Inspection and survey crews need a small unmanned helicopter that carries a steerable camera over pylons, roofs and farmland. They travel by van, work from rough grass, and often fly where liquid fuel is banned. The pilot must be able to make the main drive dead from outside, without opening anything, while the controls stay alive. If the drive stops in the air, the rotors must keep turning and the craft must stay steerable down to the ground.

The customer supplies the camera: a block 36 x 36 mm and 73 mm long with its lens, 130 g, 7.4 V. It must see all the way round without a stop, and from the horizon to straight down.

This is a premium product: reliability and repair in the field come before price. The maker is a small machining and sheet-forming shop. It cannot lay up fibre laminates, and 100 craft a year will not pay for large injection moulds.

| Target or limit | Value |
|---|---|
| Yearly volume | 100 |
| Take-off mass, ready to fly with camera | 13.5 kg at most |
| Hover in still air | 20 min |
| Pull-up | 2.5 g |
| Main rotor, across | 2.0 m at most |
| Packed for transport, main rotor not taken off | 2.0 x 0.85 x 0.75 m at most |
| Landing without lasting bend | 1 m/s sink |
| Camera housing above flat ground | 120 mm at least |
| Turn-round between flights, in the field | 5 min, hand tools only |
| Weather | 0 to 35 °C, sun, passing showers |

---

**What the hover asks**

I budget 11.5 kg. The rotor then holds 113 N in the hover and 2.5 x 11.5 x 9.81 = 282 N in the pull-up. No fuel means batteries, so rotor size comes first. At 1,760 mm the disc is 2.43 m², and the ideal hover power is 113 x √(113 / (2 x 1.225 x 2.43)) = 490 W. With blade drag, tail rotor, gears and motor I estimate 1,150 W from the packs at 1,100 rpm. Twenty minutes takes 383 Wh. Two 22.2 V, 10 Ah packs in series hold 444 Wh, so 86% is used.

A 1.4 m rotor would pack more easily, but if the losses grow with the ideal power it needs 1,150 x 0.88 / 0.70 = 1,446 W, and even the full 444 Wh lasts only 18 minutes. A 2.0 m rotor saves power but uses up the whole span limit.

A coaxial pair would save the tail, at the price of two heads and a shaft within a shaft. I take one main rotor and a tail rotor 1,072 mm behind the mast. Over the blades' corners the discs reach 881 and 159 mm, so fore and aft they are 1,072 − 881 − 159 = 32 mm apart, give or take 3 mm of belt adjustment, and flapping cannot bring them together.

**Motor to mast**

If every watt reached the mast, the hover would need 1,150 / 115 = 10 N·m. A 370 rpm/V motor gives 0.026 N·m per ampere, so driving directly it would draw nearly 400 A. One gear stage, 15 steel teeth into 124 acetal teeth of module 1, divides the torque by 8.27: about 47 A in the windings in the hover and 84 A at the 18 N·m peak, against a 120 A controller. At 1,550 rpm that peak is 2.9 kW, and the motor is rated at 3.5 kW. A third bearing in a bridge above the pinion keeps the motor shaft from bending away from the gear.

The rotors must run on when the motor stops, so a roller clutch sits between gear and mast. The tail drive must start on the rotor's side of it. A separate tail motor would be simpler, but it dies with the main supply. A shaft needs two bevel pairs. I choose a toothed belt through the boom with a quarter turn, 84 to 18 teeth. The boom slides 3 mm each way in its clamps to tension it.

The 12 mm mast runs in two 6001 bearings, 69 mm apart between centres. Lift passes through a cross bolt into the clutch sleeve and up against the upper bearing. At 18 N·m each side of the hub's M4 cross bolt takes 18 / 0.012 = 1,500 N, or 171 MPa on its 8.8 mm² thread section.

**Three blades that fold**

Two blades pack more easily, but they shake the craft at 37 Hz at 1,100 rpm; three do so at 55 Hz, which is easier to keep from the camera. Three blades cannot share one straight spindle, so each flaps on its own 8 mm pin, 22 mm from the mast's axis, between two rubber rings. The range is 7° down to 13° up.

A 250 g blade pulls about 0.25 x 0.47 x 162² = 3.1 kN at 1,550 rpm. That puts 3,100 / (8 x 12) = 32 MPa on the flapping bush and 218 MPa on the M5 screw that holds the grip. A thrust bearing lets the grip turn under this pull.

Without laminates the blade is routed spruce. Just outside the root plates it carries 3,100 / 500 = 6 MPa along the grain. Bonded aluminium plates bring the pull to one M6 bolt, and a brass strip in the leading edge moves the balance forward against flutter. The blade swings 100° each way on that bolt for packing.

**Control forces**

Spinning blades try to flatten their pitch. At full pitch that is about 6e-5 kg·m² x 162² x 0.36 = 0.57 N·m a blade, or 19 N on a pitch link 30 mm from the spindle. Three servos share this on 18 mm horns: 0.34 N·m each, before air loads, against 0.8 lasting and 2.5 peak. The same sum for the tail gives about 0.4 N·m at its servo, also rated at 0.8. The pan motor gives 0.08 N·m lasting. The tilt motor gives 0.04; a 0.25 kg ball that is 5 mm out of balance needs 0.012.

Stalled, the tail servo pushes its rod with 2.5 / 0.012 = 208 N. Between the middle shell ring and the aerial's ring the bare rod spans 211 mm and may buckle at roughly 170 N, which would leave the tail without control. One more guide ring, bonded to the boom halfway, raises that span's limit to 4 x 170 = 680 N. A carbon tube stiffens the longer span ahead, which holds about 300 N by estimate.

**A chassis between two plates**

A milled box would waste most of its billet. Two laser-cut 2 mm aluminium plates, 70 mm apart, carry everything, with milled blocks where bearings need true seats. Dowel holes are reamed through plates and blocks together, so the mast's two seats line up. The packs stand ahead of the motor, where they balance the tail. They are 58 mm wide in the 64 mm between plastic liners, and lift straight out.

The skids are bent steel tube, 14 x 1 mm, hardened to 38 HRC. I estimate 690 MPa in the rear legs from a 1 m/s landing, about two thirds of what the steel springs back from. 6061 aluminium of this section would stay bent.

**A skin that grows in the sun**

At this volume I vacuum-form 1.6 mm ABS over simple tools: two front halves bonded into one canopy, two rear halves and a belly pan. ABS grows about four times as much as aluminium. Over the canopy's 386 mm between screws and a 30 K rise the difference is 0.8 mm, so the holes have 0.9 to 1 mm of play. Far aft that is not enough, so the two rings that hold the rear shells slide on the boom. The canopy's play is used up at about 36 K; its heat in full sun must be measured, and the holes widened if it rises further. Slots in the pan let the motor's air out.

**Camera and wiring**

The camera sits in a 108 mm ball, turned by two gimbal motors, with a slip ring for endless pan. The 73 mm block fits, 48 − 45 = 3 mm behind the window, and gets its 7.4 V. Four gel mounts of 1 N/mm under about 0.6 kg bounce at √(4,000 / 0.6) / 2π = 13 Hz, below the rotor's 18 Hz. That lets through about 6% of the blades' 55 Hz but all of the rotor's 18, so the rotor must be balanced.

A fused plug in the left side cuts the motor supply. Servos and electronics have their own 7.4 V, 4 Ah pack, so they stay alive. The flight board lies in a drained, lidded box. Most leads run outside the plates, many of them in clips. The main gear stands 26 mm out of both, so the servo leads pass ahead of it and behind it.

**Building and opening it**

The mast, clutch and gear go together on the bench. The block goes on the left plate, then boom, belt, servo deck and trays; the right plate closes the chassis. The motor enters from below with its pinion on. Head, right rear shell, tail rotor, skids, the other shells, camera and blades follow. With nine screws out, the left rear shell comes off sideways and opens the boom clamps and tail servo.

**Check against the brief**

- Volume: the processes suit 100 a year. Cost: not costed.
- Mass: 11.5 kg budgeted, and adding up the pieces points nearer 12; below 13.5 either way, to be weighed.
- Hover: 20 minutes by estimate, at 1,100 rpm only; to be tested. At 12 kg it takes about 92% of the packs, which leaves little for cold and ageing; if a test at 0 °C falls short, larger packs are needed.
- Pull-up: to be tested. The lift adds only 282 / 2 = 141 N to each side of a cross bolt; the blades, and the acetal teeth in the hover and at peak torque, are the open points, whose bending stress and fatigue must be worked out before release.
- Rotor: met, 1.76 m against 2.0.
- Packed: met, 1.78 x 0.74 x 0.65 m against 2.0 x 0.85 x 0.75, with one blade aft and two folded back.
- Landing: to be tested, on rough grass too.
- Camera housing: met, 212 − 54 = 158 mm above the ground against 120.
- Camera view: the travel is met, with endless pan and 20° up to 90° down. A clear view all round is missed: looking aft, the skids hide part of the picture, and the belly, 251 − 212 = 39 mm higher than the lens, only what is above the horizon. Clearing the view below takes skids that fold away, with more weight and more to fail; may the pilot turn the craft instead?
- Turn-round: the battery change is to be timed. Six screws with two key sizes hold the canopy; if the change takes over 5 minutes, latches must replace them.
- Field repair: one bolt frees a blade and, with the canopy off, eight screws a skid. A new belt needs head, servo deck and tail shaft out, a workshop job; may it stay one, or must the deck be split?
- Motor cut from outside: met, with the controls on their own pack.
- Running on without the motor: provided by the clutch and belt; the descent is to be flown.
- Weather: to be tested. Vents, mast hole, switch opening and canopy seam are open, so motor, speed controller, servos, radios and master switch can get wet. All of these are therefore bought in rainproof versions; before release the sealed controller's heat must be tested at 35 °C. The arming plug's opening and the turret's hole let water in too, and the arming socket, battery packs, gimbal motors and slip ring are still ordinary parts; before release these must be bought in rainproof versions as well, and the gaps round the ball's trunnions sealed.

The model that follows still has fixed skids. One more weak spot remains in it, and no craft may fly before it is cured. At its lowest stop a blade tip passes less than 20 mm above the tail fairing, before the blade's own bending. A strike could bring the craft down, so the flap stops must end the downward swing sooner; each degree gains 858 x 0.0175 = 15 mm, and the blade's bending and the hub's load decide how many.

design.py (build123d, millimetres) builds the pieces and their assembly, and ends with product, the parts list, where each made piece names the folder of its shop programs. Its other words: bodies: what moves as one, the first standing still; joins: how the copies of a body hold; joints: a tree, each at 0 in the pose drawn; loops: pins that close a linkage; couples: gears, screws, belts and cables; cables: drawn only; order: each copy with the way it comes from, and how far; show: about six seconds of the product at work; yearly: how many are made in a year; spec: the ratings, loads, sizes and flows of such a product; drives: what moves each axis; tools: tool points with their payload; balances: it walks, flies, swims or balances; tolerances: datums, sizes and fits that matter, by piece. Part 1 of 4:

FILE: design.py
"""Unmanned helicopter: x toward the nose, y to the left, z up; the mast stands at x = y = 0."""
import functools
import math
from bisect import bisect

from build123d import *


# ---------------------------------------------------------------- axes and pose
HUB_Z, ROTOR_R, ROTOR_AZ = 632, 880, 183
BLADE_FOLD, FOLD_LIMIT = (28, -1, -6), 100
BOOM_Z, TAIL_X, TAIL_HUB_Y, TAIL_R, TAIL_AZ = 477, -1072, -66, 158, 23
TURRET_X, TURRET_Z, BALL_R, PAN, TILT = 320, 212, 54, 5, 45
THIRDS, BOND = (0, 120, 240), 0.03  # bearings are set with retaining compound, in seats with so much play
END_PLAY = 0.15  # of the mast between its bearings, and of a grip on its spindle

# ---------------------------------------------------------------- frame
FRAME_Y, FRAME_T, FRAME_FOOT, FRAME_TOP = 35, 2, 297, 503  # inner face, thickness, lower and upper edge
FRAME_OUT = FRAME_Y + FRAME_T
SILL_Z, BAR, BAR_HOLE_Y = 301.5, 8, 22  # the lowest row of screws; square cross bars
# The packs stand one behind the other ahead of the motor, and each lifts straight out; they have 3 a side to the liners and 4 between them
PACK, PACK_X, PAD_T, LINER_T = (64, 58, 160), (149, 217), 4, 3  # sponge pads line the tray, and cover its screws' heads
TRAY_T, TRAY_Z, TRAY_WALL, TRAY_BARS, BACK_REST_Z = 2, 320, 104, (133, 233), 412
TRAY_X, TRAY_HALF = sum(PACK_X) / 2, (PACK_X[1] - PACK_X[0] + PACK[0]) / 2 + PAD_T + TRAY_T
PACK_Z, STOP_PAD = TRAY_Z + TRAY_T + PAD_T, (PACK[1], 96, PAD_T)
AVIONICS_X, AVIONICS_Z, AVIONICS_BARS = -135, 345, (-195, -75)
DECK_Z, DECK_T, RAIL_Z, DECK_SCREWS, DECK_DOWELS = 508, 5, 498.5, (-72, -28, 18, 43), (-50, 30)
BLOCK_Z, BLOCK_T, BLOCK_SCREWS, BLOCK_DOWELS, MOTOR_Z = 426, 10, (-12, 38, 92), (0, 50), 432
CLAMP_X, CLAMP_SCREW_Z, CLAMP_SCREW_Y = (-115, -250), 9, 18
BOOM_D, BOOM_FRONT, BOOM_SEAT = 25, -104, 30
TURRET_FEET, WING_T = (28, BAR_HOLE_Y), 2.5  # the turret's plate stands on four gel isolators
ESC_AT, ESC_HOLES, SERVO_PACK_AT, RADIO_AT = (163, 402), (36, 18), (165, 398), (-130, 428)
ARMING_AT, PANEL_HOLES, ARMING_POST = (228, 388), (-15, 15), 33  # the plug is pulled through an opening in the left cover
SWITCH_AT, SWITCH_POST = (-190, 432), 42  # the master switch is reached through an opening in the left rear shell
LOOM_Z, LOOM_WINDOW_TOP, OUTER_LANE = 403, 409, 49.7
# Side, x, z and the slope of the leads in it; the last three clips take the swash servos' leads round the main gear
CABLE_CLIPS = [(1, -66, LOOM_Z, 0), (-1, -66, LOOM_Z, 0), (-1, 110, 356, 0), (1, -94, 484, 90), (-1, 94, 447, 90), (-1, 44, LOOM_Z, 0)]

# ---------------------------------------------------------------- skids
SKID_D, SKID_BEND, SKID_TRACK, SKID_SPLAY = 14, 60, 426, 30
SKID_WALL, SKID_HRC = 1, 38  # a landing at 1 m/s stresses the rear legs to 690 MPa, two thirds of what the tempered steel springs back from
SKID_CORNERS, LEG_X, LEG_Z, LEG_ENDS = (-167, 272), (-126, 205), 283, (24, -3)  # rear and front leg: x at the ground, x at LEG_Z, and how far it runs on from there
LEG_RISE = LEG_Z - SKID_D / 2
LEG_Y, SKID_LEG = SKID_TRACK / 2 - LEG_RISE * math.tan(math.radians(SKID_SPLAY)), LEG_RISE / math.cos(math.radians(SKID_SPLAY))
# Each leg is pinched between a crossmember and a clamp, by four screws beside it; the seat takes the largest plated tube, and the gap shuts on the smallest
SKID_SEAT, PINCH_GAP, CLAMP_L, CLAMP_EAR, CLAMP_RIB, SKID_SCREWS = 14.1, 1, 34, 8.5, 12, [(x, z) for x in (-11, 11) for z in (-6, -28)]
# A crossmember lies in the plane of its two legs; its heights count from LEG_Z
MEMBER_T, MEMBER_HORN, MEMBER_SHOULDER, MEMBER_TOP, MEMBER_FEET = 30, 16, 23, 32, (-1, -10.5)
MEMBER_SCREWS, MEMBER_SCREW_Z, MEMBER_HOLE_Y = (-11, 0, 11), 27.5, 12

# ---------------------------------------------------------------- main drive
MAST_D, MAST_FOOT, MAST_TOP = 12, 424, 642
MODULE, GEAR_TEETH, PINION_TEETH, SHIFT, BACKLASH = 1, 124, 15, 0.3, 0.12
MOTOR_X, MOTOR_PCD = MODULE * (GEAR_TEETH + PINION_TEETH) / 2 + 0.1, 30  # 0.1 for the acetal gear to grow when hot
MOTOR_SCREWS = (-90, 0, 90)  # the three of its four holes that a key reaches past the main gear
MOTOR_PILOT, VENT_PCD, VENT_D = 18, 36, 11  # the pinion passes through the pilot's bore; the motor's fan draws air down through four vents
GEAR_Z, GEAR_W, GEAR_WEB, GEAR_PCD, GEAR_BORE = 444, 14, 5, 40, 32
BRIDGE_Z, BRIDGE_T, BRIDGE_FEET = 460, 6, [(97, y) for y in (-20, 20)]  # the bridge carries the motor shaft's end, above the pinion
CLUTCH_Z, CLUTCH_D, CLUTCH_L, PULLEY_NECK = 439, 16, 26, 24  # roller clutch HFL1626
UPPER_BEARING_Z, LOWER_BEARING_Z, PULLEY_BOLT_Z = 497, 428, 487
BELT_PITCH, BELT_W, BELT_T, FRONT_TEETH, TAIL_TEETH = 3, 6, 1.2, 84, 18  # HTD 3M
GROOVE_DEPTH, GROOVE_R, GROOVE_FLANK, GROOVE_TIP, PULLEY_W = 1.28, 0.91, 7, 0.3, 7.2  # the groove of an HTD 3M pulley
FRONT_PULLEY_R, TAIL_PULLEY_R = (n * BELT_PITCH / math.tau - 0.38 for n in (FRONT_TEETH, TAIL_TEETH))
IDLER_X, IDLER_R = -74, 8
IDLER_Y = TAIL_PULLEY_R + BELT_T + IDLER_R

# ---------------------------------------------------------------- head and swashplate
HUB_R, HUB_W, HUB_H, NECK_W, HUB_BOLT_Z, SPINDLE_FOOT = 34, 26, 24, 20, 603, 12.5
# The dampers' bores point up by the angle at which the blades cone, and a blade flaps each way from there: 7 down, clear of the boom, and 13 up
FLAP_X, PRECONE, FLAP_SWING, FLAP_STOP_X = 22, 3, 10, (32.6, 36.5)
DAMPER_SEAT, DAMPER_BORE, DAMPER_CORD, DAMPER_ARM = 18, 11, 4, 7.6  # rings of 90 Shore A, on which a blade at rest droops to level
GRIP_END, BLADE_BOLT_X, FORK_GAP, ROOT_R, CHEEK, ROOT_PLATE_T = 98, 88, 14, 13, 11.5, 1.5
ROOT_PLAY, GLUE_LINE, ROOT_BUSH = 0.08, 0.06, 9  # a root is bonded in a gauge, so much thinner than its fork, and its plates' faces stay bare; the bolt pinches it
ROOT_T = FORK_GAP - ROOT_PLAY
# The pitch ball lies just outboard of the flapping pin, so a blade that rises loses a little pitch
GRIP_FLAT, ARM_SCREWS, PITCH_BALL_R, PITCH_BALL_AZ = 12, (47.5, 53.5), 38, -52
PITCH_BALL = Vector(PITCH_BALL_R, 0, 0).rotate(Axis.Z, PITCH_BALL_AZ)
SWASH_Z, SWASH_BALL_R, SWASH_BALL_RISE, INNER_BALL_R, FOLLOWER_R, GUIDE_X = 562, 38, 11, 30, 24, 46
BALL_HALF, SOCKET_L = 4.5, 17  # M3 ball links
SERVO_AZ, SERVO_H, SERVO_BALL, HORN_LONG, HORN_SHORT = (60, 180, 300), 16, 19, 18, 12
SERVO_HOLES, MOUNT_T, MOUNT_SCREWS = [(x, y) for x in (-14, 34) for y in (-5, 5)], 10, (-4, 24)  # standard servo, holes 48 x 10
# Blade sections: span from the bolt, leading edge, chord, thickness, incidence, squareness
ROOT_CORE = ROOT_T - 2 * (ROOT_PLATE_T + GLUE_LINE)
BLADE = [(-ROOT_R, -ROOT_R, 26, ROOT_CORE, 0, 1), (18, -ROOT_R, 26, ROOT_CORE, 0, 1), (50, -17, 48, ROOT_CORE, 0, 1), (100, -21, 72, 10, 12, 0),
         (410, -20, 66, 8.5, 8.5, 0), (735, -18, 60, 7.5, 5, 0), (760, -14, 56, 6.5, 5, 0), (778, -3, 45, 5, 5, 0), (788, 12, 30, 3.5, 5, 0), (ROTOR_R - BLADE_BOLT_X, 26, 16, 2.5, 5, 0)]
# A brass strip in the leading edge, under a flush fill of epoxy, brings the centre of mass to 27 to 29% of the chord, against flutter
NOSE_LINE, NOSE_STRIP = (Vector(105, -13.5, 4.6), Vector(735, -11, 2.3)), (6, 3)  # the middle of its upper face; its section

# ---------------------------------------------------------------- tail
TAIL_SHAFT_D, CASE_Y, CASE_GAP, CASE_FOOT, CASE_TOP, CASE_FRONT = 6, 15, 10.5, 17.5, 21, 62
CASE_PINCH, CASE_SLIT_END, BRACKET_SCREWS = [(38, 16.5), (54, 16.5)], 27, [(24, -10), (44, -10)]
CASE_THROAT, CASE_CORNER, BELT_WAY_END = 16, 5.5, 10  # the belt's way runs on past the fork's round corners
FLANGE_T, PULLEY_SCREW = 1.1, -6.6  # bearings F686-ZZ; the pulley's set screw lies in its hub, beside the belt
TAIL_HUB_R, TAIL_GRIP_END, TAIL_BOLT_X, TAIL_FORK_GAP, TAIL_CHEEK = 10, 42, 36, 5, 6.5
TAIL_ROOT_R, TAIL_ROOT_L, TAIL_PLATE_T, TAIL_ROOT_BUSH = 7.5, 12, 0.5, 5
TAIL_CORE = TAIL_FORK_GAP - ROOT_PLAY - 2 * (TAIL_PLATE_T + GLUE_LINE)
TAIL_BALL, TAIL_HINGE_X, TAIL_LINK_DROP = (13.5, 12.5), 10, 16
RING_Y, RING_ARM, CRANK_LONG, CRANK_SHORT, CRANK_T, CRANK_BOSS = -37, 15.5, 26, 14, 4, 8.5
TAIL_SERVO_AT = (-316, -MOUNT_T / 2, 446)
ROD_FRONT = Vector(TAIL_SERVO_AT) + Vector(0, -SERVO_BALL, HORN_SHORT)
ROD_REAR = Vector(TAIL_X + CRANK_LONG, RING_Y + CRANK_SHORT, BOOM_Z - CASE_FOOT + CRANK_BOSS + BALL_HALF)
TAIL_BLADE = [*[(x, -TAIL_ROOT_R, 2 * TAIL_ROOT_R, TAIL_CORE, 0, 1) for x in (-TAIL_ROOT_R, TAIL_ROOT_L)], (24, -8, 27, 4.2, 6, 0), (TAIL_R - TAIL_BOLT_X, -8, 26, 3.2, 6, 0)]
SADDLE_X, SADDLE_H = -480, 28

# ---------------------------------------------------------------- turret and avionics, inside
BALL_WALL, BALL_FLAT, WINDOW_D, YOKE_W, YOKE_IN, YOKE_OUT, YOKE_TOP = 2, 52, 34, 16, 55, 60.5, 67
YOKE_LEAN, YOKE_SCREWS = 35, [(y, 58.1) for y in (-4.5, 4.5)]  # the yoke's arms lean aft, and run on as far as a level tilt axis
CRADLE_BACK, CRADLE_MOTOR, CRADLE_IDLE, GIMBAL_PCD, TRUNNION_SCREWS = -32, 28, -34, 20, (-4, 4)
CRADLE_SCREW_Y, CAMERA_SCREW_Z = 18, 8
BALL_SCREW_X, BALL_SCREW_AZ, BALL_LAP, BALL_SEAT = -8, (40, 140, 220, 320), 49.5, 51.3  # four screws behind the seam
BOX, BOARD, BOARD_HOLES, BOARD_Z, LID_HOLES, ISOLATOR_H = (110, 60, 26), (96, 56, 1.6), (43, 23), 11, (52, 18), 10
# The board's sockets lie along its long edges and face the side frames' windows, under the eaves of the lid: x and side of each
LEFT_PLUGS = {"battery": -31, "receiver": -17.5, "controller": -7, "servo 1": 5.5, "servo 2": 20, "aux": 33}
RIGHT_PLUGS = {"tail servo": -32, "satellite": -17, "modem": -3.5, "pan": 8, "turret": 19.5, "servo 3": 32.5}
PLUGS = {name: (x, side) for side, row in ((1, LEFT_PLUGS), (-1, RIGHT_PLUGS)) for name, x in row.items()}
SERVO_PEG_Y = 23.3  # the servos' sockets are Molex Micro-Fit 3.0, each with a peg through the board
# The two 7.4 V serial sockets are JST ZE with two pegs each, so that no 5 V lead (JST PH) fits them
GIMBAL_PLUGS, GIMBAL_PEGS, GIMBAL_PEG_D = ("pan", "turret"), (3.8, 22.5), 1.15

# ---------------------------------------------------------------- shell
WALL = 1.6
# Stations of the hull: x, height of the ridge, then (half width, height) of crown, pylon foot, shoulder top,
# shoulder foot, ledge top, ledge edge, chine and bilge
HULL = [
    (-1150, 482, (2, 481.6), (4, 480.6), (5.5, 479), (6.5, 477), (7, 474), (6.8, 472), (5.5, 469), (3, 467), 466),
    (-1141, 496, (4, 495.4), (8, 493.5), (11.5, 490), (14, 484), (14.5, 476), (14.5, 468), (13, 460), (7, 455), 454),
    (-1120, 507, (5, 506.4), (11, 504), (16, 499), (19, 491), (20, 478), (20, 467), (19, 455), (10, 447), 446),
    (-1085, 517, (6, 516.4), (12, 514), (18, 508), (22, 499), (23, 480), (23, 467), (22, 452), (12, 442), 441),
    (-1045, 524, (6, 523.4), (12, 521), (18, 515), (23, 503), (24, 481), (24, 467), (23, 451), (12, 439), 438),
    (-1005, 509, (6, 508.4), (13, 507), (19, 503), (25, 495), (27, 481), (27, 467), (26, 451), (13, 436), 435),
    (-960, 504, (7, 503.4), (14, 502), (21, 499), (28, 492), (30, 481), (30, 467), (29, 451), (14, 434), 433),
    (-800, 510, (8, 509.4), (15, 508), (22, 505), (31, 496), (33, 480), (33, 466), (32, 451), (15, 432), 431),
    (-650, 522, (8, 521.4), (16, 520), (24, 517), (35, 506), (36, 480), (36, 464), (35, 450), (17, 428), 427),
    (-500, 528, (9, 527.4), (19, 526), (29, 523), (43, 511), (45, 470), (45, 453), (44, 436), (21, 409), 407),
    (-410, 535, (10, 534.2), (23, 532), (36, 527), (54, 511), (57, 458), (57, 440), (55, 420), (27, 383), 381),
    (-310, 558, (12, 557), (29, 548), (47, 540), (70, 517), (74, 446), (74, 432), (72, 404), (38, 349), 346),
    (-255, 570, (15, 569), (33, 560), (55, 554), (80, 532), (84, 439), (86, 428), (83, 390), (50, 320), 316),
    (-190, 582, (19, 581), (40, 572), (63, 566), (90, 544), (94, 436), (100, 421), (91, 332), (63, 283), 278),
    (-110, 592, (25, 590), (47, 578), (73, 574), (100, 548), (103, 432), (112, 415), (97, 306), (71, 266), 261),
    (0, 598, (42, 595), (57, 577), (78, 573), (105, 546), (108, 426), (118, 407), (100, 290), (75, 256), 251),
    (70, 591, (30, 588), (51, 568), (77, 563), (104, 541), (108, 422), (118, 402), (99, 288), (73, 256), 251),
    (135, 573, (24, 571), (45, 558), (73, 553), (101, 532), (105, 416), (114, 398), (94, 288), (67, 256), 251),
    (220, 547, (22, 545), (41, 540), (65, 533), (90, 511), (97, 407), (106, 391), (82, 294), (57, 260), 255),
    (290, 519, (20, 517), (37, 513), (56, 506), (81, 482), (87, 402), (94, 388), (72, 308), (47, 274), 269),
    (360, 490, (17, 488), (31, 484), (47, 474), (68, 450), (73, 397), (78, 385), (61, 318), (38, 280), 275),
    (430, 459, (14, 457), (24, 452), (35, 441), (50, 418), (54, 390), (56, 380), (45, 326), (28, 291), 286),
    (490, 428, (9, 426), (16, 421), (23, 412), (31, 396), (34, 381), (34, 372), (28, 333), (16, 304), 300),
    (525, 398, (6, 396), (10, 392), (14, 386), (18, 378), (19, 370), (19, 363), (16, 345), (9, 330), 327),
    (546, 371, (2, 370.6), (3.5, 369.6), (5, 368), (6, 366), (6.5, 363), (6.3, 361), (5, 357), (3, 354), 353),
]
HULL_SPAN = {"front": (-200, HULL[-1][0]), "rear": (HULL[0][0], 60)}
BLEND = (0.42, 0.42, 0.33, 0.15, 0.1, 0.2, 0.18, 0.33)  # how far each crease is rounded, as a share of the facets beside it
SEAM = [(10, 615), (-33, 543), (-183, 301), (-117, 289), (0, 278), (136, 276), (252, 274), (252, 230)]
SEAM_GAP, HALVES_GAP, SCOOP_BLEND, SEAT_SLOPE = 1.2, 0.2, 5, 22
# Recesses, each by its cross lines: (x, z, depth) of the upper and of the lower edge
NOSE_SCOOP = [((344, 455, 7), (305, 420, 7)), ((382, 437, 3), (362, 419, 3)), ((424, 418, -1.5), (421, 415, -1.5))]
CHIN_SCOOP = [((265, 363, 11), (200, 303, 5)), ((350, 361, 7), (325, 322, 2)), ((455, 359, -2), (450, 349, -2))]
SIDE_PANEL = [((-96, 389, 5), (-130, 326, 4)), ((-10, 382, 5), (-20, 304, 3)), ((90, 374, 2.5), (80, 300, 1.5)), ((200, 365, -2), (160, 301, -2))]
REAR_SCOOP = [((-308, 513, 8), (-334, 463, 8)), ((-348, 503, 3.5), (-366, 464, 3.5)), ((-394, 492, -1.5), (-404, 465, -1.5))]
BELLY_SCOOP = [((-244, 377, 7), (-188, 326, 4)), ((-285, 380, 4), (-243, 341, 2)), ((-335, 383, -2), (-322, 368, -2))]
TAIL_STEP = [((-1025, 498, 2.5), (-1030, 486, 1)), ((-1052, 504, 3.5), (-1056, 488, 1)), ((-1090, 498, 3), (-1088, 486, 1)), ((-1128, 489, -1.5), (-1125, 482, -1.5))]
STUB = [(445, -910, -834, 15), (425, -907, -838, 13), (382, -899, -850, 10)]  # z, rear x, front x, half width
STUB_R = 9
VENTS = {"front": [((347, 456), (306, 420), 5), ((265, 358), (202, 303), 5.5), ((271, 355), (242, 332), 10)],
         "rear": [((-305, 513), (-331, 463), 5), ((-240, 375), (-186, 326), 5)]}  # ends and width of each slot
TOP_SLOT, MAST_HOLE, TURRET_HOLE = ((222, -33), (470, -17), 5), 80, 62
TURRET_GATE = ((TURRET_X, 0), (245, 0), 46)  # the canopy slides off forward past the turret's neck
# Strips inside the seam between the halves: they bond the front covers into one canopy, and the right rear shell laps over them
SEAM_STRIP = (14, 0.8)
SEAM_STRIPS = {"Canopy ridge strip": ("front", 44, 505, 1), "Canopy keel strip": ("front", 355, 505, -1), "Back lap strip": ("rear", -618, -44, 1), "Tail lap strip": ("rear", -1100, -662, 1)}
SHELL_HOLE = {2.5: 3.4, 4: 5}  # the shell grows more than the frame, and creeps in these under its screws' flanges
# The rear shells end behind the rear legs, so the left one comes off sideways for belt and tail servo; a pan closes the belly from there on
PAN_END, PAN_DROP, PAN_HOLE, PAN_SEAT = -147, 2.7, 4, 10
LEG_NOTCHES, COVER_NOTCH_Z = [(-160, -106, 36), (187, 232, 43)], 283  # from x to x, and the half width that is left of the pan
OUTLET_X, OUTLET_W, OUTLET_PITCH, OUTLETS = (30, 110), 8, 16, 7  # slots in the pan let the motor's air out, and drain the hull
# The shell's screws: x, z, length of the standoff behind, thread
STANDOFFS = {"front": [(-46, 487, 63, 4), (234, 429, 51, 4), (-152, 325, 52, 2.5)], "rear": [(-300, 490, 33, 4), (-228, 490, 46, 4), (-271, 434, 42, 4)]}
DOUBLER_T = 3  # of the pads that are bonded inside the canopy at its screws
MID_RING, MID_RING_Y, MID_SCREWS_Z, TOP_SCREW = -650, 33, (494, 468), (-630, 9, 522.3)
END_RING, END_RING_Y, END_SCREWS_Z, AERIAL_X = -968, 27, (477.5, 464.5), -874
PUSHROD_RING_X = -762  # halfway along the pushrod's longest bare span, which would buckle under a stalled servo
TAIL_OPENING_D, TAIL_SLOT_END = 35, -987
BELLY_SCREW, BELLY_SLOPE, BUFFER_H = (-165, BAR_HOLE_Y, 272.7), 14, 15  # rear shells and pan are screwed from below to rubber buffers

# ---------------------------------------------------------------- helpers
HOLES = []  # the holes of the piece last built: kind, mouth, direction, diameter, depth
PITCH = {2: 0.4, 2.5: 0.45, 3: 0.5, 4: 0.7, 5: 0.8, 6: 1}
CLEAR = {2: 2.4, 2.5: 2.9, 3: 3.4, 4: 4.5, 5: 5.5}
X, Y, Z = Vector(1, 0, 0), Vector(0, 1, 0), Vector(0, 0, 1)
CUT, LOW = Mode.SUBTRACT, (Align.CENTER, Align.CENTER, Align.MIN)


def rod(at, along, d, length):
    return Solid.make_cylinder(d / 2, length, Plane(Vector(at), z_dir=along))


def drill(places, along, d, depth, kind="drill"):
    """Plain holes in the part being built."""
    for at in places:
        HOLES.append((kind, Vector(at), Vector(along), d, depth))
    add([rod(at, along, d, depth) for at in places], mode=CUT)


def ream(places, along, d, depth):
    drill(places, along, d, depth, "ream")


def tap(places, along, d, depth, through=False):
    """Tapped holes; the tap drill of a blind one goes three pitches deeper."""
    drill(places, along, d, depth, "tap through" if through else "tap")
    if not through:
        add([rod(at, along, d - PITCH[d], depth + 3 * PITCH[d]) for at in places], mode=CUT)


def drill_point(at, along, d):
    """The cone that a twist drill leaves under a blind hole."""
    add(Solid.make_cone(d / 2, 0, 0.3 * d, Plane(Vector(at), z_dir=along)), mode=CUT)


def lead_in(at, along, d, size=0.4):
    """A chamfer at the mouth of a seat."""
    HOLES.append(("chamfer", Vector(at), Vector(along), d, size))
    add(Solid.make_cone(d / 2 + size, d / 2, size, Plane(Vector(at), z_dir=along)), mode=CUT)


def polygon(*points, r=0):
    face = Face(Wire.make_polygon(points))
    face = face if face.normal_at().Z > 0 else -face
    return face.fillet_2d(r, face.vertices()) if r else face


def rounded(face, corner, r):
    return face.fillet_2d(r, face.vertices().sort_by_distance(corner)[:1])


def slot(a, b, width):
    a, b = Vector(a), Vector(b)
    along = (b - a).normalized() * width / 2
    side = Vector(-along.Y, along.X)
    return Face(Wire([Edge.make_line(a - side, b - side), Edge.make_three_point_arc(b - side, b + along, b + side),
                      Edge.make_line(b + side, a + side), Edge.make_three_point_arc(a + side, a - along, a - side)]))


def turned(profile, axis=Axis.Z):
    """The body of a profile of (radius, place along the axis)."""
    points = [(h, r, 0) if axis == Axis.X else (r, 0, h) for r, h in profile]
    return Solid.revolve(Face(Wire.make_polygon(points)), 360, axis)


def sleeve(bore, outside, z0, z1, c=0.3):
    """The profile of a ring with broken edges."""
    a, b = bore / 2, outside / 2
    inside = [(a + c, z1), (a, z1 - c), (a, z0 + c), (a + c, z0)] if bore else [(0, z1), (0, z0)]
    return [(b - c, z0), (b, z0 + c), (b, z1 - c), (b - c, z1), *inside]


def circle_of(d, count, z=0, first=0):
    return [Vector(d / 2, 0, z).rotate(Axis.Z, first + 360 * k / count) for k in range(count)]


def four(x, y, z=0):
    return [Vector(i * x, j * y, z) for i in (-1, 1) for j in (-1, 1)]


def facing(at, z_dir, x_dir=None):
    return Location(Plane(Vector(at), x_dir=x_dir, z_dir=z_dir))


# ---------------------------------------------------------------- shell
def between(rows, x):
    """The row at x, on curves through the given rows that never overshoot them."""
    k = max(i for i in range(len(rows) - 1) if rows[i][0] <= x or i == 0)

    def rate(i):
        i = min(max(i, 0), len(rows) - 2)
        return [(b - a) / (rows[i + 1][0] - rows[i][0]) for a, b in zip(rows[i], rows[i + 1])]

    def slope(i):
        return [2 * p * q / (p + q) if p * q > 0 else 0 for p, q in zip(rate(i - 1), rate(i))]

    h = rows[k + 1][0] - rows[k][0]
    t = (x - rows[k][0]) / h
    return [(1 + 2 * t) * (1 - t) ** 2 * a + t * (1 - t) ** 2 * h * p + t * t * (3 - 2 * t) * b + t * t * (t - 1) * h * q
            for a, b, p, q in zip(rows[k], rows[k + 1], slope(k), slope(k + 1))]


@functools.cache
def corners(x):
    """The hull's creases at x from ridge to keel, as (half width, height)."""
    r = between([(s[0], 0, s[1], *(v for p in s[2:-1] for v in p), 0, s[-1]) for s in HULL], x)
    return [Vector(w, z) for w, z in zip(r[1::2], r[2::2])]


@functools.cache
def poles(x, wall=0):
    """The control points of the hull's section, six a crease; with wall, those of its inside. They run on past the centre plane."""
    c = corners(x)
    if not wall:
        ends = [c[0] + (c[0] - c[1]) * (2 / c[1].X), *((a + b) / 2 for a, b in zip(c[1:-2], c[2:-1])), c[-1] + (c[-1] - c[-2]) * (2 / c[-2].X)]
        out = ends[:1]
        for before, crease, after, end, share in zip(c, c[1:], c[2:], ends[1:], BLEND):
            a, b = crease + (before - crease) * share, crease + (after - crease) * share
            out += [(out[-1] + a) / 2, a, crease, b, (b + end) / 2, end]
        return out
    here, ahead, behind = poles(x), poles(x + 0.5), poles(x - 0.5)
    wide, middle, high = max(p.X for p in c), (c[0].Y + c[-1].Y) / 2, (c[0].Y - c[-1].Y) / 2
    steps, share, out = [(b - a).normalized() for a, b in zip(here, here[1:])], min(max((wide - 10) / 12, 0), 1), []
    for k, p in enumerate(here):
        sides = steps[max(k - 1, 0):k + 1]
        along = sum(sides, Vector()).normalized()
        inward = Vector(along.Y, -along.X)
        thick = wall * min(math.hypot(1, (ahead[k] - behind[k]).dot(inward)), 1.8)
        offset, shrunk = p + inward * (thick * (3 - along.dot(sides[0])) / 2), p - Vector(p.X / wide, (p.Y - middle) / high) * thick
        out.append(offset * share + shrunk * (1 - share))
    for end, beside in ((0, 1), (-1, -2)):
        out[end] += (out[end] - out[beside]) * ((out[end].X + 2 + wall) / (out[beside].X - out[end].X))
    return out


@functools.cache
def section(x, wall=0):
    """The right half of the hull's section, one curve a crease."""
    points = [(x, -p.X, p.Y) for p in poles(x, wall)]
    return [Edge.make_bspline(points[k:k + 7], [0, 0, 0, 0, 1, 2, 3, 4, 4, 4, 4], 3) for k in range(0, len(points) - 1, 6)]


def half_width(x, z):
    """How far the hull's side stands from the centre plane."""
    widths = []
    for station in (x // 2 * 2, x // 2 * 2 + 2):
        curve, low, high = section(station)[next(k for k, p in enumerate(poles(station)[6::6]) if p.Y < z)].geom_adaptor(), 0, 4
        for _ in range(16):
            t = (low + high) / 2
            low, high = (t, high) if curve.Value(t).Z() > z else (low, t)
        widths.append(-curve.Value(t).Y())
    return widths[0] + (widths[1] - widths[0]) * (x % 2) / 2


@functools.cache
def hull(x0, x1, wall=0):
    """The right half of the hull as a solid; with wall, the room inside it."""
    run = [0]
    for x in range(x0, x1):
        step = min(3 + 0.14 * min(x - x0, x1 - x), 24)  # sections lie close at the ends and where the shape turns
        run.append(run[-1] + math.hypot(1, max((b - a).length for a, b in zip(corners(x), corners(x + 1)))) / step)
    count = round(run[-1])
    marks = [run[-1] * k / count for k in range(count)]
    stations = [x0 + (i := bisect(run, s) - 1) + (s - run[i]) / (run[i + 1] - run[i]) for s in marks] + [x1]
    curves = [section(x + wall * (max(1 - (x - x0) / 30, 0) ** 3 - max(1 - (x1 - x) / 30, 0) ** 3), wall) for x in stations]
    return Solid.make_loft([Wire([*c, Edge.make_line(c[-1] @ 1, c[0] @ 0)]) for c in curves])


def recess(lines, wall=0):
    """What a scoop takes out of the hull's side; its walls blend round into floor and hull. With wall, what it takes out of the room inside."""
    middles = [Vector(a[0] + b[0], a[1] + b[1]) / 2 for a, b in lines]
    rows = [((m - middles[0]).length, *(v for x, z, depth in line for v in (x, z, half_width(x, z) - depth, max(depth, 0)))) for m, line in zip(middles, lines)]

    def edges(s):
        """Place, half width of the floor, and length of the wall along the cross line, of the upper and the lower edge."""
        here, ahead = between(rows, s), between(rows, s + 1)
        way = Vector(here[5] - here[1], here[6] - here[2]).normalized()
        return [(Vector(*here[k:k + 2]), here[k + 2], (SCOOP_BLEND + here[k + 3]) / way.cross((Vector(*ahead[k:k + 2]) - Vector(*here[k:k + 2])).normalized()).length) for k in (1, 5)]

    def sunk(inside, width):
        return math.sin(math.pi / 2 * min(max(inside / width + 0.75, 0), 1)) ** 2

    back, grid = sum(edge[2] for edge in edges(0)) / 2, []
    for i in range(33):
        s = (rows[-1][0] + 0.75 * back) * (0.15 + 0.85 * i / 32) * i / 32 - 0.75 * back
        (a, floor_a, wall_a), (b, floor_b, wall_b) = edges(s)
        width, row = (b - a).length, []
        for j in range(45):
            t = (width + 0.75 * (wall_a + wall_b)) * j / 44 - 0.75 * wall_a
            p, share = a + (b - a) * (t / width), sunk(s, back) * sunk(t, wall_a) * sunk(width - t, wall_b)
            row.append(Vector(p.X, -(floor_a + (floor_b - floor_a) * t / width) * share - (half_width(p.X, p.Y) + 0.35) * (1 - share), p.Y))
        grid.append(row)
    if wall:
        normals = [[(grid[min(i + 1, 32)][j] - grid[max(i - 1, 0)][j]).cross(grid[i][min(j + 1, 44)] - grid[i][max(j - 1, 0)]).normalized() for j in range(45)] for i in range(33)]
        grid = [[p + n * math.copysign(wall, n.Y) for p, n in zip(*pair)] for pair in zip(grid, normals)]
    return Solid.extrude(Face.make_surface_from_array_of_points(grid, 0.02), (0, -30, 0))


def seat(x, z, half, d, wall=0):
    """A flat, formed seat for a screw's head."""
    floor = d / 2 + wall * math.tan(math.radians(SEAT_SLOPE / 2))
    return Solid.make_cone(floor, floor + 12 / math.tan(math.radians(SEAT_SLOPE)), 12, Plane((x, wall - half, z), z_dir=(0, -1, 0)))


def stub(wall=0):
    """The aerial's cover under the boom, with a round foot."""
    rows, (z, rear, front, half) = [(*row, wall) for row in STUB[:-1]], STUB[-1]
    rows += [(z - (STUB_R - wall) * math.sin(a), rear, front, half, STUB_R - (STUB_R - wall) * math.cos(a)) for a in map(math.radians, range(10, 90, 18))]
    frames = []
    for z, rear, front, half, inset in rows:
        outline = polygon((rear + inset, inset - half), (front - inset, inset - half), (front - inset, half - inset), (rear + inset, half - inset), r=half - inset - 0.5)
        frames.append(Pos(0, 0, z) * outline.outer_wire())
    return Solid.make_loft(frames, ruled=True)


def across(outline, y=0):
    """A side-view outline drawn out from y across the right half."""
    return Solid.extrude(Plane.XZ.offset(-y) * outline, (0, -140, 0))


def upright(outline, z0, z1):
    return Solid.extrude(Pos(0, 0, z0) * outline, (0, 0, z1 - z0))


def shell_screws(part):
    """x, z, half width of the seat, and thread of each screw in the side of the "front" or "rear" shell."""
    screws = [(x, z, FRAME_OUT + length + WALL + DOUBLER_T * (part == "front"), d) for x, z, length, d in STANDOFFS[part]]
    if part == "rear":
        screws += [(MID_RING, z, MID_RING_Y + WALL, 4) for z in MID_SCREWS_Z] + [(END_RING, z, END_RING_Y + WALL, 2.5) for z in END_SCREWS_Z]
    return screws


@functools.cache
def shell_form(part, wall):
    """The body that a half shell is formed to, with its scoops and seats; with wall, the forming tool."""
    if part == "front":
        body, scoops = hull(*HULL_SPAN[part], wall), (NOSE_SCOOP, CHIN_SCOOP, SIDE_PANEL)
    else:
        body, scoops = hull(*HULL_SPAN[part], wall).fuse(stub(wall)), (REAR_SCOOP, BELLY_SCOOP, TAIL_STEP)
    seats = [seat(x, z, half, 2 * d + 2.5, wall) for x, z, half, d in shell_screws(part) if x != END_RING]
    seats += [seat(END_RING, sum(END_SCREWS_Z) / 2, END_RING_Y + WALL, 20, wall)] * (part == "rear")
    return body.cut(*(recess(lines, wall) for lines in scoops), *seats)


def seam_height(x):
    """The seam along the canopy's lower edge."""
    (x0, z0), (x1, z1) = next(pair for pair in zip(SEAM[2:], SEAM[3:]) if x <= pair[1][0])
    return z0 + (z1 - z0) * (x - x0) / (x1 - x0)


def shell_outline(part):
    """Where a half shell is trimmed, seen from the side."""
    if part == "rear":
        face = polygon((-1170, SEAM[-1][1]), (-1170, SEAM[0][1]), *SEAM[:3], (PAN_END, seam_height(PAN_END)), (PAN_END, SEAM[-1][1]))
        return rounded(face, SEAM[2], 5.5)
    shift = [(SEAM_GAP, 0), (SEAM_GAP, 0), (2 * SEAM_GAP, SEAM_GAP), *[(0, SEAM_GAP)] * 3, (SEAM_GAP, SEAM_GAP), (SEAM_GAP, 0)]
    edge = [(x + dx, z + dz) for (x, z), (dx, dz) in zip(SEAM, shift)]
    face = polygon((570, SEAM[-1][1]), (570, SEAM[0][1]), *edge)
    return rounded(rounded(face, edge[2], 5.5 - SEAM_GAP), edge[-2], 5.5)


def tail_opening():
    """The opening for the tail shaft, bellcrank and pushrod, seen from the side."""
    crank = polygon((TAIL_X - 8, 453), (TAIL_X + 38, 453), (TAIL_X + 38, 481), (TAIL_X - 8, 481), r=3)
    return Face(Wire.make_circle(TAIL_OPENING_D / 2, Plane((TAIL_X, BOOM_Z)))).fuse(crank, slot((TAIL_X + 30, 472), (TAIL_SLOT_END - 4, 472), 9)).face()


def arming_opening():
    """Room for two fingers round the arming plug, seen from the side"""
    return polygon(*[Vector(ARMING_AT) + Vector(i * 27, j * 20) for i, j in ((-1, -1), (1, -1), (1, 1), (-1, 1))], r=6)


def switch_opening():
    """Room for a finger at the master switch, seen from the side"""
    return slot(Vector(SWITCH_AT) - X * 7, Vector(SWITCH_AT) + X * 7, 18)


def cover_notch():
    """Room for the front skid clamp in the cover's lower edge."""
    x0, x1, _ = LEG_NOTCHES[1]
    return polygon((x0 + 2, 260), (x1 - 6, 260), (x1 - 6, COVER_NOTCH_Z), (x0 + 2, COVER_NOTCH_Z), r=5.5)


def belly_seat(y=0):
    """Where a rear shell's screw enters the belly; its z points inward."""
    return Pos(BELLY_SCREW[0], y, BELLY_SCREW[2]) * Rot(0, BELLY_SLOPE, 0)


@functools.cache
def half_shell(part):
    with BuildPart() as shell:
        add(shell_form(part, 0) & across(shell_outline(part), -HALVES_GAP / 2))
        openings = [across(slot(*vent)) for vent in VENTS[part]] + [rod((0, 0, 570), Z, MAST_HOLE, 40)]
        openings += [rod((x, 3 - half, z), -Y, SHELL_HOLE[d], 6) for x, z, half, d in shell_screws(part)]
        if part == "front":
            openings += [upright(slot(*TOP_SLOT), 405, 560), rod((TURRET_X, 0, 255), Z, TURRET_HOLE, 35)]
            openings += [across(cover_notch()), upright(slot(*TURRET_GATE), 255, 290)]
        else:
            x, y, z = TOP_SCREW
            openings += [rod((x, -y, z - 10), Z, CLEAR[3], 20), rod((0, 0, -10), Z, CLEAR[3], 20).moved(belly_seat(-BELLY_SCREW[1]))]
        add(shell.part.cut(*openings).cut(shell_form(part, WALL)), mode=Mode.REPLACE)
    return shell.part


def make_front_cover_right():
    return half_shell("front")


def make_front_cover_left():
    with BuildPart() as cover:
        add(half_shell("front"))
        add(across(arming_opening()), mode=CUT)
    return mirror(cover.part, Plane.XZ)


def make_rear_shell_right():
    with BuildPart() as shell:
        add(half_shell("rear"))
        add(across(tail_opening()), mode=CUT)
    return shell.part


def make_rear_shell_left():
    with BuildPart() as shell:
        add(half_shell("rear"))
        add(across(switch_opening()), mode=CUT)
    return mirror(shell.part, Plane.XZ)


def pan_form(wall):
    """The right half of the body that the belly pan is formed to, with flat seats for its screws; with wall, of the forming tool."""
    x0, x1, low, high = PAN_END - 5, SEAM[-1][0] + 5, 245, 301
    body = hull(*HULL_SPAN["front"], wall) & across(polygon((x0, low), (x1, low), (x1 + 10, high), (x0 - 10, high)))
    return body.solid().cut(*[place * Rot(90, 0, 0) * seat(0, 0, 0, PAN_SEAT, wall) for place in pan_seats() if place.position.Y < 0])


def pan_outline():
    """Where the belly pan is trimmed, seen from below."""
    xs = [round(PAN_END + SEAM_GAP + (SEAM[-1][0] - PAN_END - SEAM_GAP) * k / 10, 1) for k in range(11)]
    left, right = (Edge.make_spline([(x, s * half_width(x, seam_height(x) - PAN_DROP)) for x in xs]) for s in (1, -1))
    return Face(Wire([left, Edge.make_line(left @ 1, right @ 1), right, Edge.make_line(right @ 0, left @ 0)]))


def pan_notches(notches=LEG_NOTCHES, out=100):
    return [polygon((x0, s * y), (x1, s * y), (x1, s * out), (x0, s * out), r=5.5) for x0, x1, y in notches for s in (-1, 1)]


def pan_outlets():
    return [slot(*[(x, OUTLET_PITCH * (k - (OUTLETS - 1) / 2)) for x in OUTLET_X], OUTLET_W) for k in range(OUTLETS)]


def pan_seats():
    """Where the pan's screws enter it, under the crossmembers; each z points inward."""
    return [member_place(k) * Pos(0, s * MEMBER_HOLE_Y, foot - BUFFER_H - WALL) for k, foot in enumerate(MEMBER_FEET) for s in (-1, 1)]


def make_belly_pan():
    with BuildPart() as pan:
        add(pan_form(0) & upright(pan_outline().cut(*pan_notches()).face(), 240, 300))
        add(pan_form(WALL), mode=CUT)
        mirror(about=Plane.XZ)
        add([upright(outlet, 240, 270) for outlet in pan_outlets()], mode=CUT)
        add([rod(seat_.position - Z * 5, Z, PAN_HOLE, 10) for seat_ in pan_seats()], mode=CUT)
    return pan.part


def make_seam_strip(part, x0, x1, up):
    """A strip as it lies inside the ridge (up = 1) or the keel (-1)."""
    width, thick = SEAM_STRIP
    skin = [face for face in hull(*HULL_SPAN[part], WALL).faces() if face.geom_type != GeomType.PLANE and face.bounding_box().max.Y > 0]
    inside = max((face for face in skin if face.bounding_box().min.Y < -width), key=lambda face: up * face.center().Z)
    with BuildPart() as strip:
        add(Solid.extrude((inside & Solid.make_box(x1 - x0, width / 2, 700, Plane((x0, -width / 2, 0)))).faces()[0], Z * -up * thick))
        mirror(about=Plane.XZ)
    return strip.part


def standoff_profile(length):
    return sleeve(0, 8, 0, length, 0.4)


def make_standoff(length, d):
    with BuildPart() as post:
        add(turned(standoff_profile(length)))
        tap([(0, 0, 0)], Z, 4, 8)
        tap([(0, 0, length)], -Z, d, 8)
    return post.part


def rod_at(x):
    """Where the tail pushrod passes x, seen from the boom's axis."""
    p = ROD_REAR + (ROD_FRONT - ROD_REAR) * ((x - ROD_REAR.X) / (ROD_FRONT.X - ROD_REAR.X))
    return round(p.Y, 1), round(p.Z - BOOM_Z, 1)


def fairing_ring(outline, x, x0, x1):
    """A former round the boom that guides the pushrod. Those that carry the shell slide on the boom, so the belt is tensioned and the shell grows freely"""
    with BuildPart() as ring:
        with BuildSketch(Plane.YZ.offset(x0)):
            add(outline)
            Circle(BOOM_D / 2 + 0.1, mode=CUT)
        extrude(amount=x1 - x0)
        drill([(x1, *rod_at(x))], -X, 5, x1 - x0)
    return ring.part


MID_RING_TOP = TOP_SCREW[2] - WALL - 1.6  # a rubber washer lies between it and the shell


def make_mid_ring():
    top = MID_RING_TOP - BOOM_Z
    low, high = (polygon((-MID_RING_Y, -19), (MID_RING_Y, -19), (MID_RING_Y, 24), (13, z), (-13, z), (-MID_RING_Y, 24), r=3) for z in (top - 3, top))
    with BuildPart() as ring:
        add(fairing_ring(low, MID_RING, -6, 6))
        for outline, x0, x1 in ((low, 6, 14), (high, 14, 26)):  # a tongue reaches forward to the top screws
            with BuildSketch(Plane.YZ.offset(x0)):
                add(outline)
                with Locations((0, top - 12)):
                    Rectangle(2 * MID_RING_Y, 70, align=(Align.CENTER, Align.MAX), mode=CUT)
            extrude(amount=x1 - x0)
        drill([(6, 0, 22)], -X, 10, 12)
        for s in (-1, 1):
            drill([(0, s * MID_RING_Y, z - BOOM_Z) for z in MID_SCREWS_Z], -s * Y, 5, 6)  # for heat-set inserts
        tap([(TOP_SCREW[0] - MID_RING, s * TOP_SCREW[1], top) for s in (-1, 1)], -Z, 3, 9)
    return ring.part


def make_end_ring():
    outline = polygon((-END_RING_Y, -18), (END_RING_Y, -18), (END_RING_Y, 6), (12, 17), (-12, 17), (-END_RING_Y, 6), r=3)
    with BuildPart() as ring:
        add(fairing_ring(outline, END_RING, -5, 5))
        for s in (-1, 1):
            tap([(0, s * END_RING_Y, z - BOOM_Z) for z in END_SCREWS_Z], -s * Y, 2.5, 7)
    return ring.part


def make_aerial_ring():
    outline = polygon((-28, -14), (-8, -32), (8, -32), (17, -14), (17, 10), (8, 17), (-12, 17), (-28, 0), r=3)
    with BuildPart() as ring:
        add(fairing_ring(outline, AERIAL_X, -7, 7))
        drill([(0, 0, -32)], Z, 8.1, 10)
        drill_point((0, 0, -22), Z, 8.1)
        drill([(7, 0, -20)], -X, 6, 14)  # the cable's way
    return ring.part


def make_pushrod_ring():
    """Bonded on the boom, it only guides the pushrod"""
    outline = polygon((-28, -16), (8, -17), (17, -8), (17, 8), (8, 17), (-12, 17), (-28, -2), r=3)
    return fairing_ring(outline, PUSHROD_RING_X, -5, 5)


def make_saddle():
    """Bonded on the boom, it carries the satellite receiver"""
    with BuildPart() as saddle:
        with BuildSketch(Plane.YZ):
            add(polygon((-14, 5), (14, 5), (14, SADDLE_H), (-14, SADDLE_H), r=1))
            Circle(BOOM_D / 2, mode=CUT)
        extrude(amount=10, both=True)
    return saddle.part


# ---------------------------------------------------------------- frame
def member_place(k):
    """The plane of the rear (0) or front (1) crossmember."""
    return Pos(LEG_X[k], 0, LEG_Z) * Rot(0, math.degrees(math.atan2(LEG_X[k] - SKID_CORNERS[k], LEG_RISE)), 0)


def from_side(place, x, z):
    """x and z of a point of a cross piece."""
    at = (place * Pos(x, 0, z)).position
    return at.X, at.Z


BELLY_BAR = belly_seat() * Pos(0, 0, WALL + BUFFER_H + BAR / 2)
CROSS_BARS = {"battery": [(x, TRAY_Z - BAR / 2) for x in TRAY_BARS], "back rest": [(TRAY_X + s * (TRAY_HALF + BAR / 2), BACK_REST_Z) for s in (-1, 1)],
              "avionics": [(x, AVIONICS_Z) for x in AVIONICS_BARS],
              "tail servo": [(TAIL_SERVO_AT[0] + x, TAIL_SERVO_AT[2] - SERVO_H - BAR / 2) for x in MOUNT_SCREWS],
              "turret": [(TURRET_X + s * TURRET_FEET[0], SILL_Z) for s in (-1, 1)]}
# x and z of the M3 screws that hold each cross piece between the side frames, and of the dowels that line the mast's two bearings up
FRAME_SCREWS = {**CROSS_BARS, "block": [(x, BLOCK_Z + BLOCK_T / 2) for x in BLOCK_SCREWS], "deck": [(x, RAIL_Z) for x in DECK_SCREWS],
                "boom": [(x, BOOM_Z + s * CLAMP_SCREW_Z) for x in CLAMP_X for s in (-1, 1)],
                "belly": [from_side(BELLY_BAR, 0, 0)]}
MEMBER_FRAME_SCREWS = [[from_side(member_place(k), x, MEMBER_SCREW_Z) for x in MEMBER_SCREWS] for k in (0, 1)]
FRAME_DOWELS = {"Motor block-1": [(x, BLOCK_Z + BLOCK_T / 2) for x in BLOCK_DOWELS], "Servo deck-1": [(x, RAIL_Z) for x in DECK_DOWELS]}


def panel_posts():
    """The standoffs under the arming socket and the master switch."""
    return [(at[0] + x, at[1], length, 4) for at, length in ((ARMING_AT, ARMING_POST), (SWITCH_AT, SWITCH_POST)) for x in PANEL_HOLES]

def make_side_frame():
    with BuildPart() as frame:
        with BuildSketch():
            add(polygon((-332, FRAME_TOP), (-332, 412), (-170, 287), (-134, 287), (-120, FRAME_FOOT), (356, FRAME_FOOT), (356, 311), (250, 444), (112, 446), (58, FRAME_TOP), r=5))
            gear = [(-66, 438), (82, 438), (82, 452), (66, 467), (34, 467), (34, 492), (-34, 492), (-34, 467), (-66, 467)]
            windows = [gear, [(-58, 320), (38, 320), (38, 416), (-58, 416)], [(50, 320), (98, 320), (98, 416), (50, 416)], [(122, 332), (244, 332), (244, 366), (122, 366)],
                       [(266, 318), (326, 318), (266, 394)], [(-206, 362), (-74, 362), (-74, LOOM_WINDOW_TOP), (-206, LOOM_WINDOW_TOP)], [(-220, 358), (-220, 414), (-300, 414)],
                       [(-214, 452), (-130, 452), (-130, 492), (-214, 492)], [(-322, 442), (-264, 446), (-264, 478), (-322, 478)]]
            for window in windows:
                add(polygon(*window, r=5), mode=CUT)
            for k in (0, 1):  # the frame stands on the crossmembers' shoulders
                half = MEMBER_T / 2 + 0.3
                add(polygon(*[from_side(member_place(k), *p) for p in ((-half, -10), (half, -10), (half, MEMBER_SHOULDER), (-half, MEMBER_SHOULDER))], r=0.3), mode=CUT)
            with Locations(*[(SERVO_PACK_AT[0], SERVO_PACK_AT[1] + s * 19) for s in (-1, 1)]):
                SlotOverall(25, 4, mode=CUT)
            with Locations(*sum([*FRAME_SCREWS.values(), *MEMBER_FRAME_SCREWS], []), *[Vector(ESC_AT) + p for p in four(*ESC_HOLES)]):
                Circle(CLEAR[3] / 2, mode=CUT)
            with Locations(*[post[:2] for post in STANDOFFS["front"] + STANDOFFS["rear"] + panel_posts()]):
                Circle(CLEAR[4] / 2, mode=CUT)
        extrude(amount=FRAME_T)
        ream([(x, z, FRAME_T) for x, z in sum(FRAME_DOWELS.values(), [])], -Z, 3.02, FRAME_T)
    return frame.part


def side_taps(xs, z, depth=8, through=False):
    for s in (-1, 1):
        tap([(x, s * FRAME_Y, z) for x in xs], -s * Y, 3, depth, through)


def side_dowels(xs, z, depth):
    for s in (-1, 1):
        ream([(x, s * FRAME_Y, z) for x in xs], -s * Y, 2.98, depth)


def make_cross_bar():
    with BuildPart() as bar:
        Box(BAR, 2 * FRAME_Y, BAR)
        side_taps([0], 0, 7.5)
        tap([(0, s * BAR_HOLE_Y, BAR / 2) for s in (-1, 1)], -Z, 3, BAR, True)
        drill([(0, 0, BAR / 2)], -Z, CLEAR[3], BAR)
    return bar.part


def servo_place(az):
    """A swash servo: its shaft points at the mast, and its horn's ball lies under the swashplate's."""
    return Rot(0, 0, az) * facing((SWASH_BALL_R + SERVO_BALL, HORN_LONG, DECK_Z + SERVO_H), -X, -Y)


def mount_feet(place):
    return [(place * Pos(x, -SERVO_H, -MOUNT_T / 2)).position for x in MOUNT_SCREWS]


def make_servo_deck():
    """The upper bearing block, which carries servos, guide and idlers; z = 0 is its top."""
    rail, seat_z = RAIL_Z - DECK_Z, UPPER_BEARING_Z - DECK_Z
    foot = 2 * rail + DECK_T
    with BuildPart() as deck:
        with BuildSketch():
            add(polygon((-84, -FRAME_Y), (-8, -FRAME_Y), (14, -72), (69, -41), (52, -18), (52, 50), (1, 80), (-14, FRAME_Y), (-84, FRAME_Y), r=5.5))
            add(polygon((-50, -20), (-24, -20), (-24, 20), (-50, 20), r=5.5), mode=CUT)
            add(polygon((23, -20), (37, -20), (37, 20), (23, 20), r=5.5), mode=CUT)
        extrude(amount=-DECK_T)
        with BuildSketch(Plane.XY.offset(-DECK_T)) as ribs:
            with Locations((-14, FRAME_Y - 4.5), (-14, 4.5 - FRAME_Y)):
                RectangleRounded(132, 9, 4)
            Rectangle(10, 2 * FRAME_Y - 10)
            Circle(18)
            fillet([v for v in ribs.vertices() if abs(v.X) < 6], 3.2)
        extrude(amount=foot + DECK_T)
        drill([(0, 0, foot)], Z, 28 + BOND, seat_z + 8 - foot, "bore")  # bearing 6001
        drill([(0, 0, foot)], Z, 23, -foot, "mill")
        lead_in((0, 0, foot), Z, 28)
        feet = [(p.X, p.Y, 0) for az in SERVO_AZ for p in mount_feet(servo_place(az))]
        drill(feet + [(GUIDE_X, s * 6, 0) for s in (-1, 1)], -Z, CLEAR[3], DECK_T)
        tap([(IDLER_X, s * IDLER_Y, 0) for s in (-1, 1)], -Z, 3, DECK_T, True)
        side_taps(DECK_SCREWS, rail, 9, True)
        side_dowels(DECK_DOWELS, rail, 9)
    return deck.part


def make_motor_block():
    """The lower bearing block: bearing and motor are located in one set-up. The motor's pocket is open aft, where the phase leads leave."""
    with BuildPart() as block:
        with BuildSketch():
            with Locations((40, 0)):
                RectangleRounded(124, 2 * FRAME_Y, 4)
            add(polygon((21, -22), (36, -22), (36, 22), (21, 22), r=5.5), mode=CUT)
        extrude(amount=BLOCK_T)
        with BuildSketch():
            with Locations((MOTOR_X, 0)):
                Circle(28.5)
            add(polygon((21, -22), (MOTOR_X, -22), (MOTOR_X, 22), (21, 22), r=5.5))
        extrude(amount=MOTOR_Z - BLOCK_Z, mode=CUT)
        drill([(0, 0, BLOCK_T)], -Z, 28 + BOND, 8, "bore")  # bearing 6001
        drill([(0, 0, BLOCK_T)], -Z, 23, BLOCK_T, "mill")
        lead_in((0, 0, BLOCK_T), -Z, 28)
        web = BLOCK_Z + BLOCK_T - MOTOR_Z
        drill([(MOTOR_X, 0, BLOCK_T)], -Z, MOTOR_PILOT, web, "bore")
        lead_in((MOTOR_X, 0, MOTOR_Z - BLOCK_Z), Z, MOTOR_PILOT)
        drill([X * MOTOR_X + p for p in circle_of(VENT_PCD, 4, BLOCK_T, 45)], -Z, VENT_D, web)
        drill([Vector(MOTOR_X, 0, BLOCK_T) + X.rotate(Axis.Z, az) * MOTOR_PCD / 2 for az in MOTOR_SCREWS], -Z, CLEAR[4], web)
        tap([(x, y, BLOCK_T) for x, y in BRIDGE_FEET], -Z, 4, BLOCK_T, True)
        side_taps(BLOCK_SCREWS, BLOCK_T / 2)
        side_dowels(BLOCK_DOWELS, BLOCK_T / 2, 7)
    return block.part


def make_pinion_bridge():
    """Carries the motor shaft's third bearing; it finds its place on the shaft before its screws are tightened. z = 0 is the arm's underside."""
    (x, y), nose = BRIDGE_FEET[1], MOTOR_X - 11
    with BuildPart() as bridge:
        with BuildSketch():
            add(polygon((nose, -8), (x - 5, -y - 5), (x + 5, -y - 5), (x + 5, y + 5), (x - 5, y + 5), (nose, 8), r=4))
        extrude(amount=BRIDGE_T)
        with BuildSketch():
            with Locations(*BRIDGE_FEET):
                RectangleRounded(10, 10, 4)
        extrude(amount=BLOCK_Z + BLOCK_T - BRIDGE_Z)
        drill([(MOTOR_X, 0, 0)], Z, 13 + BOND, 5, "bore")  # bearing 686
        drill([(MOTOR_X, 0, 0)], Z, 11, BRIDGE_T, "mill")
        lead_in((MOTOR_X, 0, 0), Z, 13)
        drill([(*foot, BRIDGE_T) for foot in BRIDGE_FEET], -Z, CLEAR[4], BRIDGE_Z + BRIDGE_T - BLOCK_Z - BLOCK_T)
    return bridge.part


def channel(half, high, t):
    """The section of a bent channel that stands on its web; its inside radius is its thickness."""
    def bent(half, low, top, r):
        face = polygon((-half, low), (half, low), (half, top), (-half, top))
        return face.fillet_2d(r, face.vertices().sort_by(Axis.Y)[:2])

    return bent(half, 0, high, 2 * t) - bent(half - t, t, high + 1, t)


def make_boom_clamp():
    """One of the two halves that pinch the boom."""
    with BuildPart() as half:
        with BuildSketch(Plane.YZ) as outline:
            add(polygon((-FRAME_Y, 0.5), (FRAME_Y, 0.5), (FRAME_Y, 17), (-FRAME_Y, 17), r=1))
            Circle(BOOM_D / 2, mode=CUT)
        extrude(amount=6, both=True)
        drill([(0, CLAMP_SCREW_Y, 17)], -Z, CLEAR[3], 16.5)
        tap([(0, -CLAMP_SCREW_Y, 0.5)], Z, 3, 9.5)
        side_taps([0], CLAMP_SCREW_Z)
    return half.part


def make_boom():
    with BuildPart() as boom:
        with BuildSketch(Plane.YZ):
            Circle(BOOM_D / 2)
            Circle(BOOM_D / 2 - 1, mode=CUT)
        extrude(amount=BOOM_FRONT - TAIL_X - BOOM_SEAT)
    return boom.part


def tray_screws():
    return [(x, s * BAR_HOLE_Y) for x in TRAY_BARS for s in (-1, 1)]


def tray_openings():
    """The screw holes of the tray's floor, from its middle."""
    return [Face(Wire.make_circle(CLEAR[3] / 2, Plane((x - TRAY_X, y)))) for x, y in tray_screws()]


def make_battery_tray():
    """Its ends are bent up as walls that lean on two cross bars; the rear one keeps the motor's warm air off the packs."""
    with BuildPart() as tray:
        with BuildSketch(Plane.XZ):
            add(channel(TRAY_HALF, TRAY_WALL, TRAY_T))
        extrude(amount=PACK[1] / 2, both=True)
        extrude(tray_openings(), amount=TRAY_T, mode=CUT)
    return tray.part


def make_bay_liner():
    """Taped inside a side frame, it stands proud of the screws' heads there, and keeps the packs off all metal."""
    x0, x1, z0, z1 = TRAY_X - TRAY_HALF + TRAY_T, TRAY_X + TRAY_HALF - TRAY_T, 324, 444
    with BuildPart() as liner:
        with BuildSketch():
            add(polygon((x0, z0), (x1, z0), (x1, z1), (x0, z1), r=5))
            add(polygon((124, 334), (242, 334), (242, 364), (124, 364), r=5), mode=CUT)
            with Locations(SERVO_PACK_AT):
                RectangleRounded(30, 46, 5, mode=CUT)  # for the servo battery's strap
            with Locations(*[Vector(ESC_AT) + p for p in four(*ESC_HOLES)], *[post[:2] for post in STANDOFFS["front"] + panel_posts() if x0 < post[0] < x1]):
                Circle(4.5, mode=CUT)
        extrude(amount=LINER_T)
    return liner.part


def make_avionics_tray():
    with BuildPart() as tray:
        with BuildSketch():
            RectangleRounded(132, 58, 4)
            RectangleRounded(62, 36, 6, mode=CUT)
            with Locations(*four(AVIONICS_BARS[1] - AVIONICS_X, BAR_HOLE_Y), *four(*BOARD_HOLES)):
                Circle(CLEAR[3] / 2, mode=CUT)
        extrude(amount=TRAY_T)
    return tray.part


def make_avionics_box():
    """The base under the board, with two drains."""
    with BuildPart() as box:
        with BuildSketch():
            RectangleRounded(*BOX[:2], 4)
        extrude(amount=BOARD_Z)
        with BuildSketch(Plane.XY.offset(2)) as well:
            Rectangle(BOARD[0] + 1, 2 * BOARD_HOLES[1] - 8)
            Rectangle(2 * BOARD_HOLES[0] - 8, BOARD[1])
            fillet(well.vertices(), 3.2)
        extrude(amount=BOARD_Z, mode=CUT)
        drill([(s * BOARD_HOLES[0], 0, 2) for s in (-1, 1)], -Z, 3, 2)
        tap(four(*BOARD_HOLES, BOARD_Z), -Z, 3, BOARD_Z, True)
        tap(four(*LID_HOLES, BOARD_Z), -Z, 2.5, 7)
    return box.part


def make_avionics_lid():
    """A closed cap that sheds water; the plugs go in through the notches in its skirts, and it lifts off over them."""
    high = BOX[2] - BOARD_Z
    with BuildPart() as lid:
        with BuildSketch():
            RectangleRounded(*BOX[:2], 4)
        extrude(amount=high)
        with BuildSketch():
            RectangleRounded(BOARD[0] + 1, BOARD[1] + 1, 3.2)
        extrude(amount=high - 1.5, mode=CUT)
        Box(2 * BOARD_HOLES[0] - 7, BOX[1], 11, align=LOW, mode=CUT)
        drill(four(*LID_HOLES, high), -Z, CLEAR[2.5], high)
    return lid.part
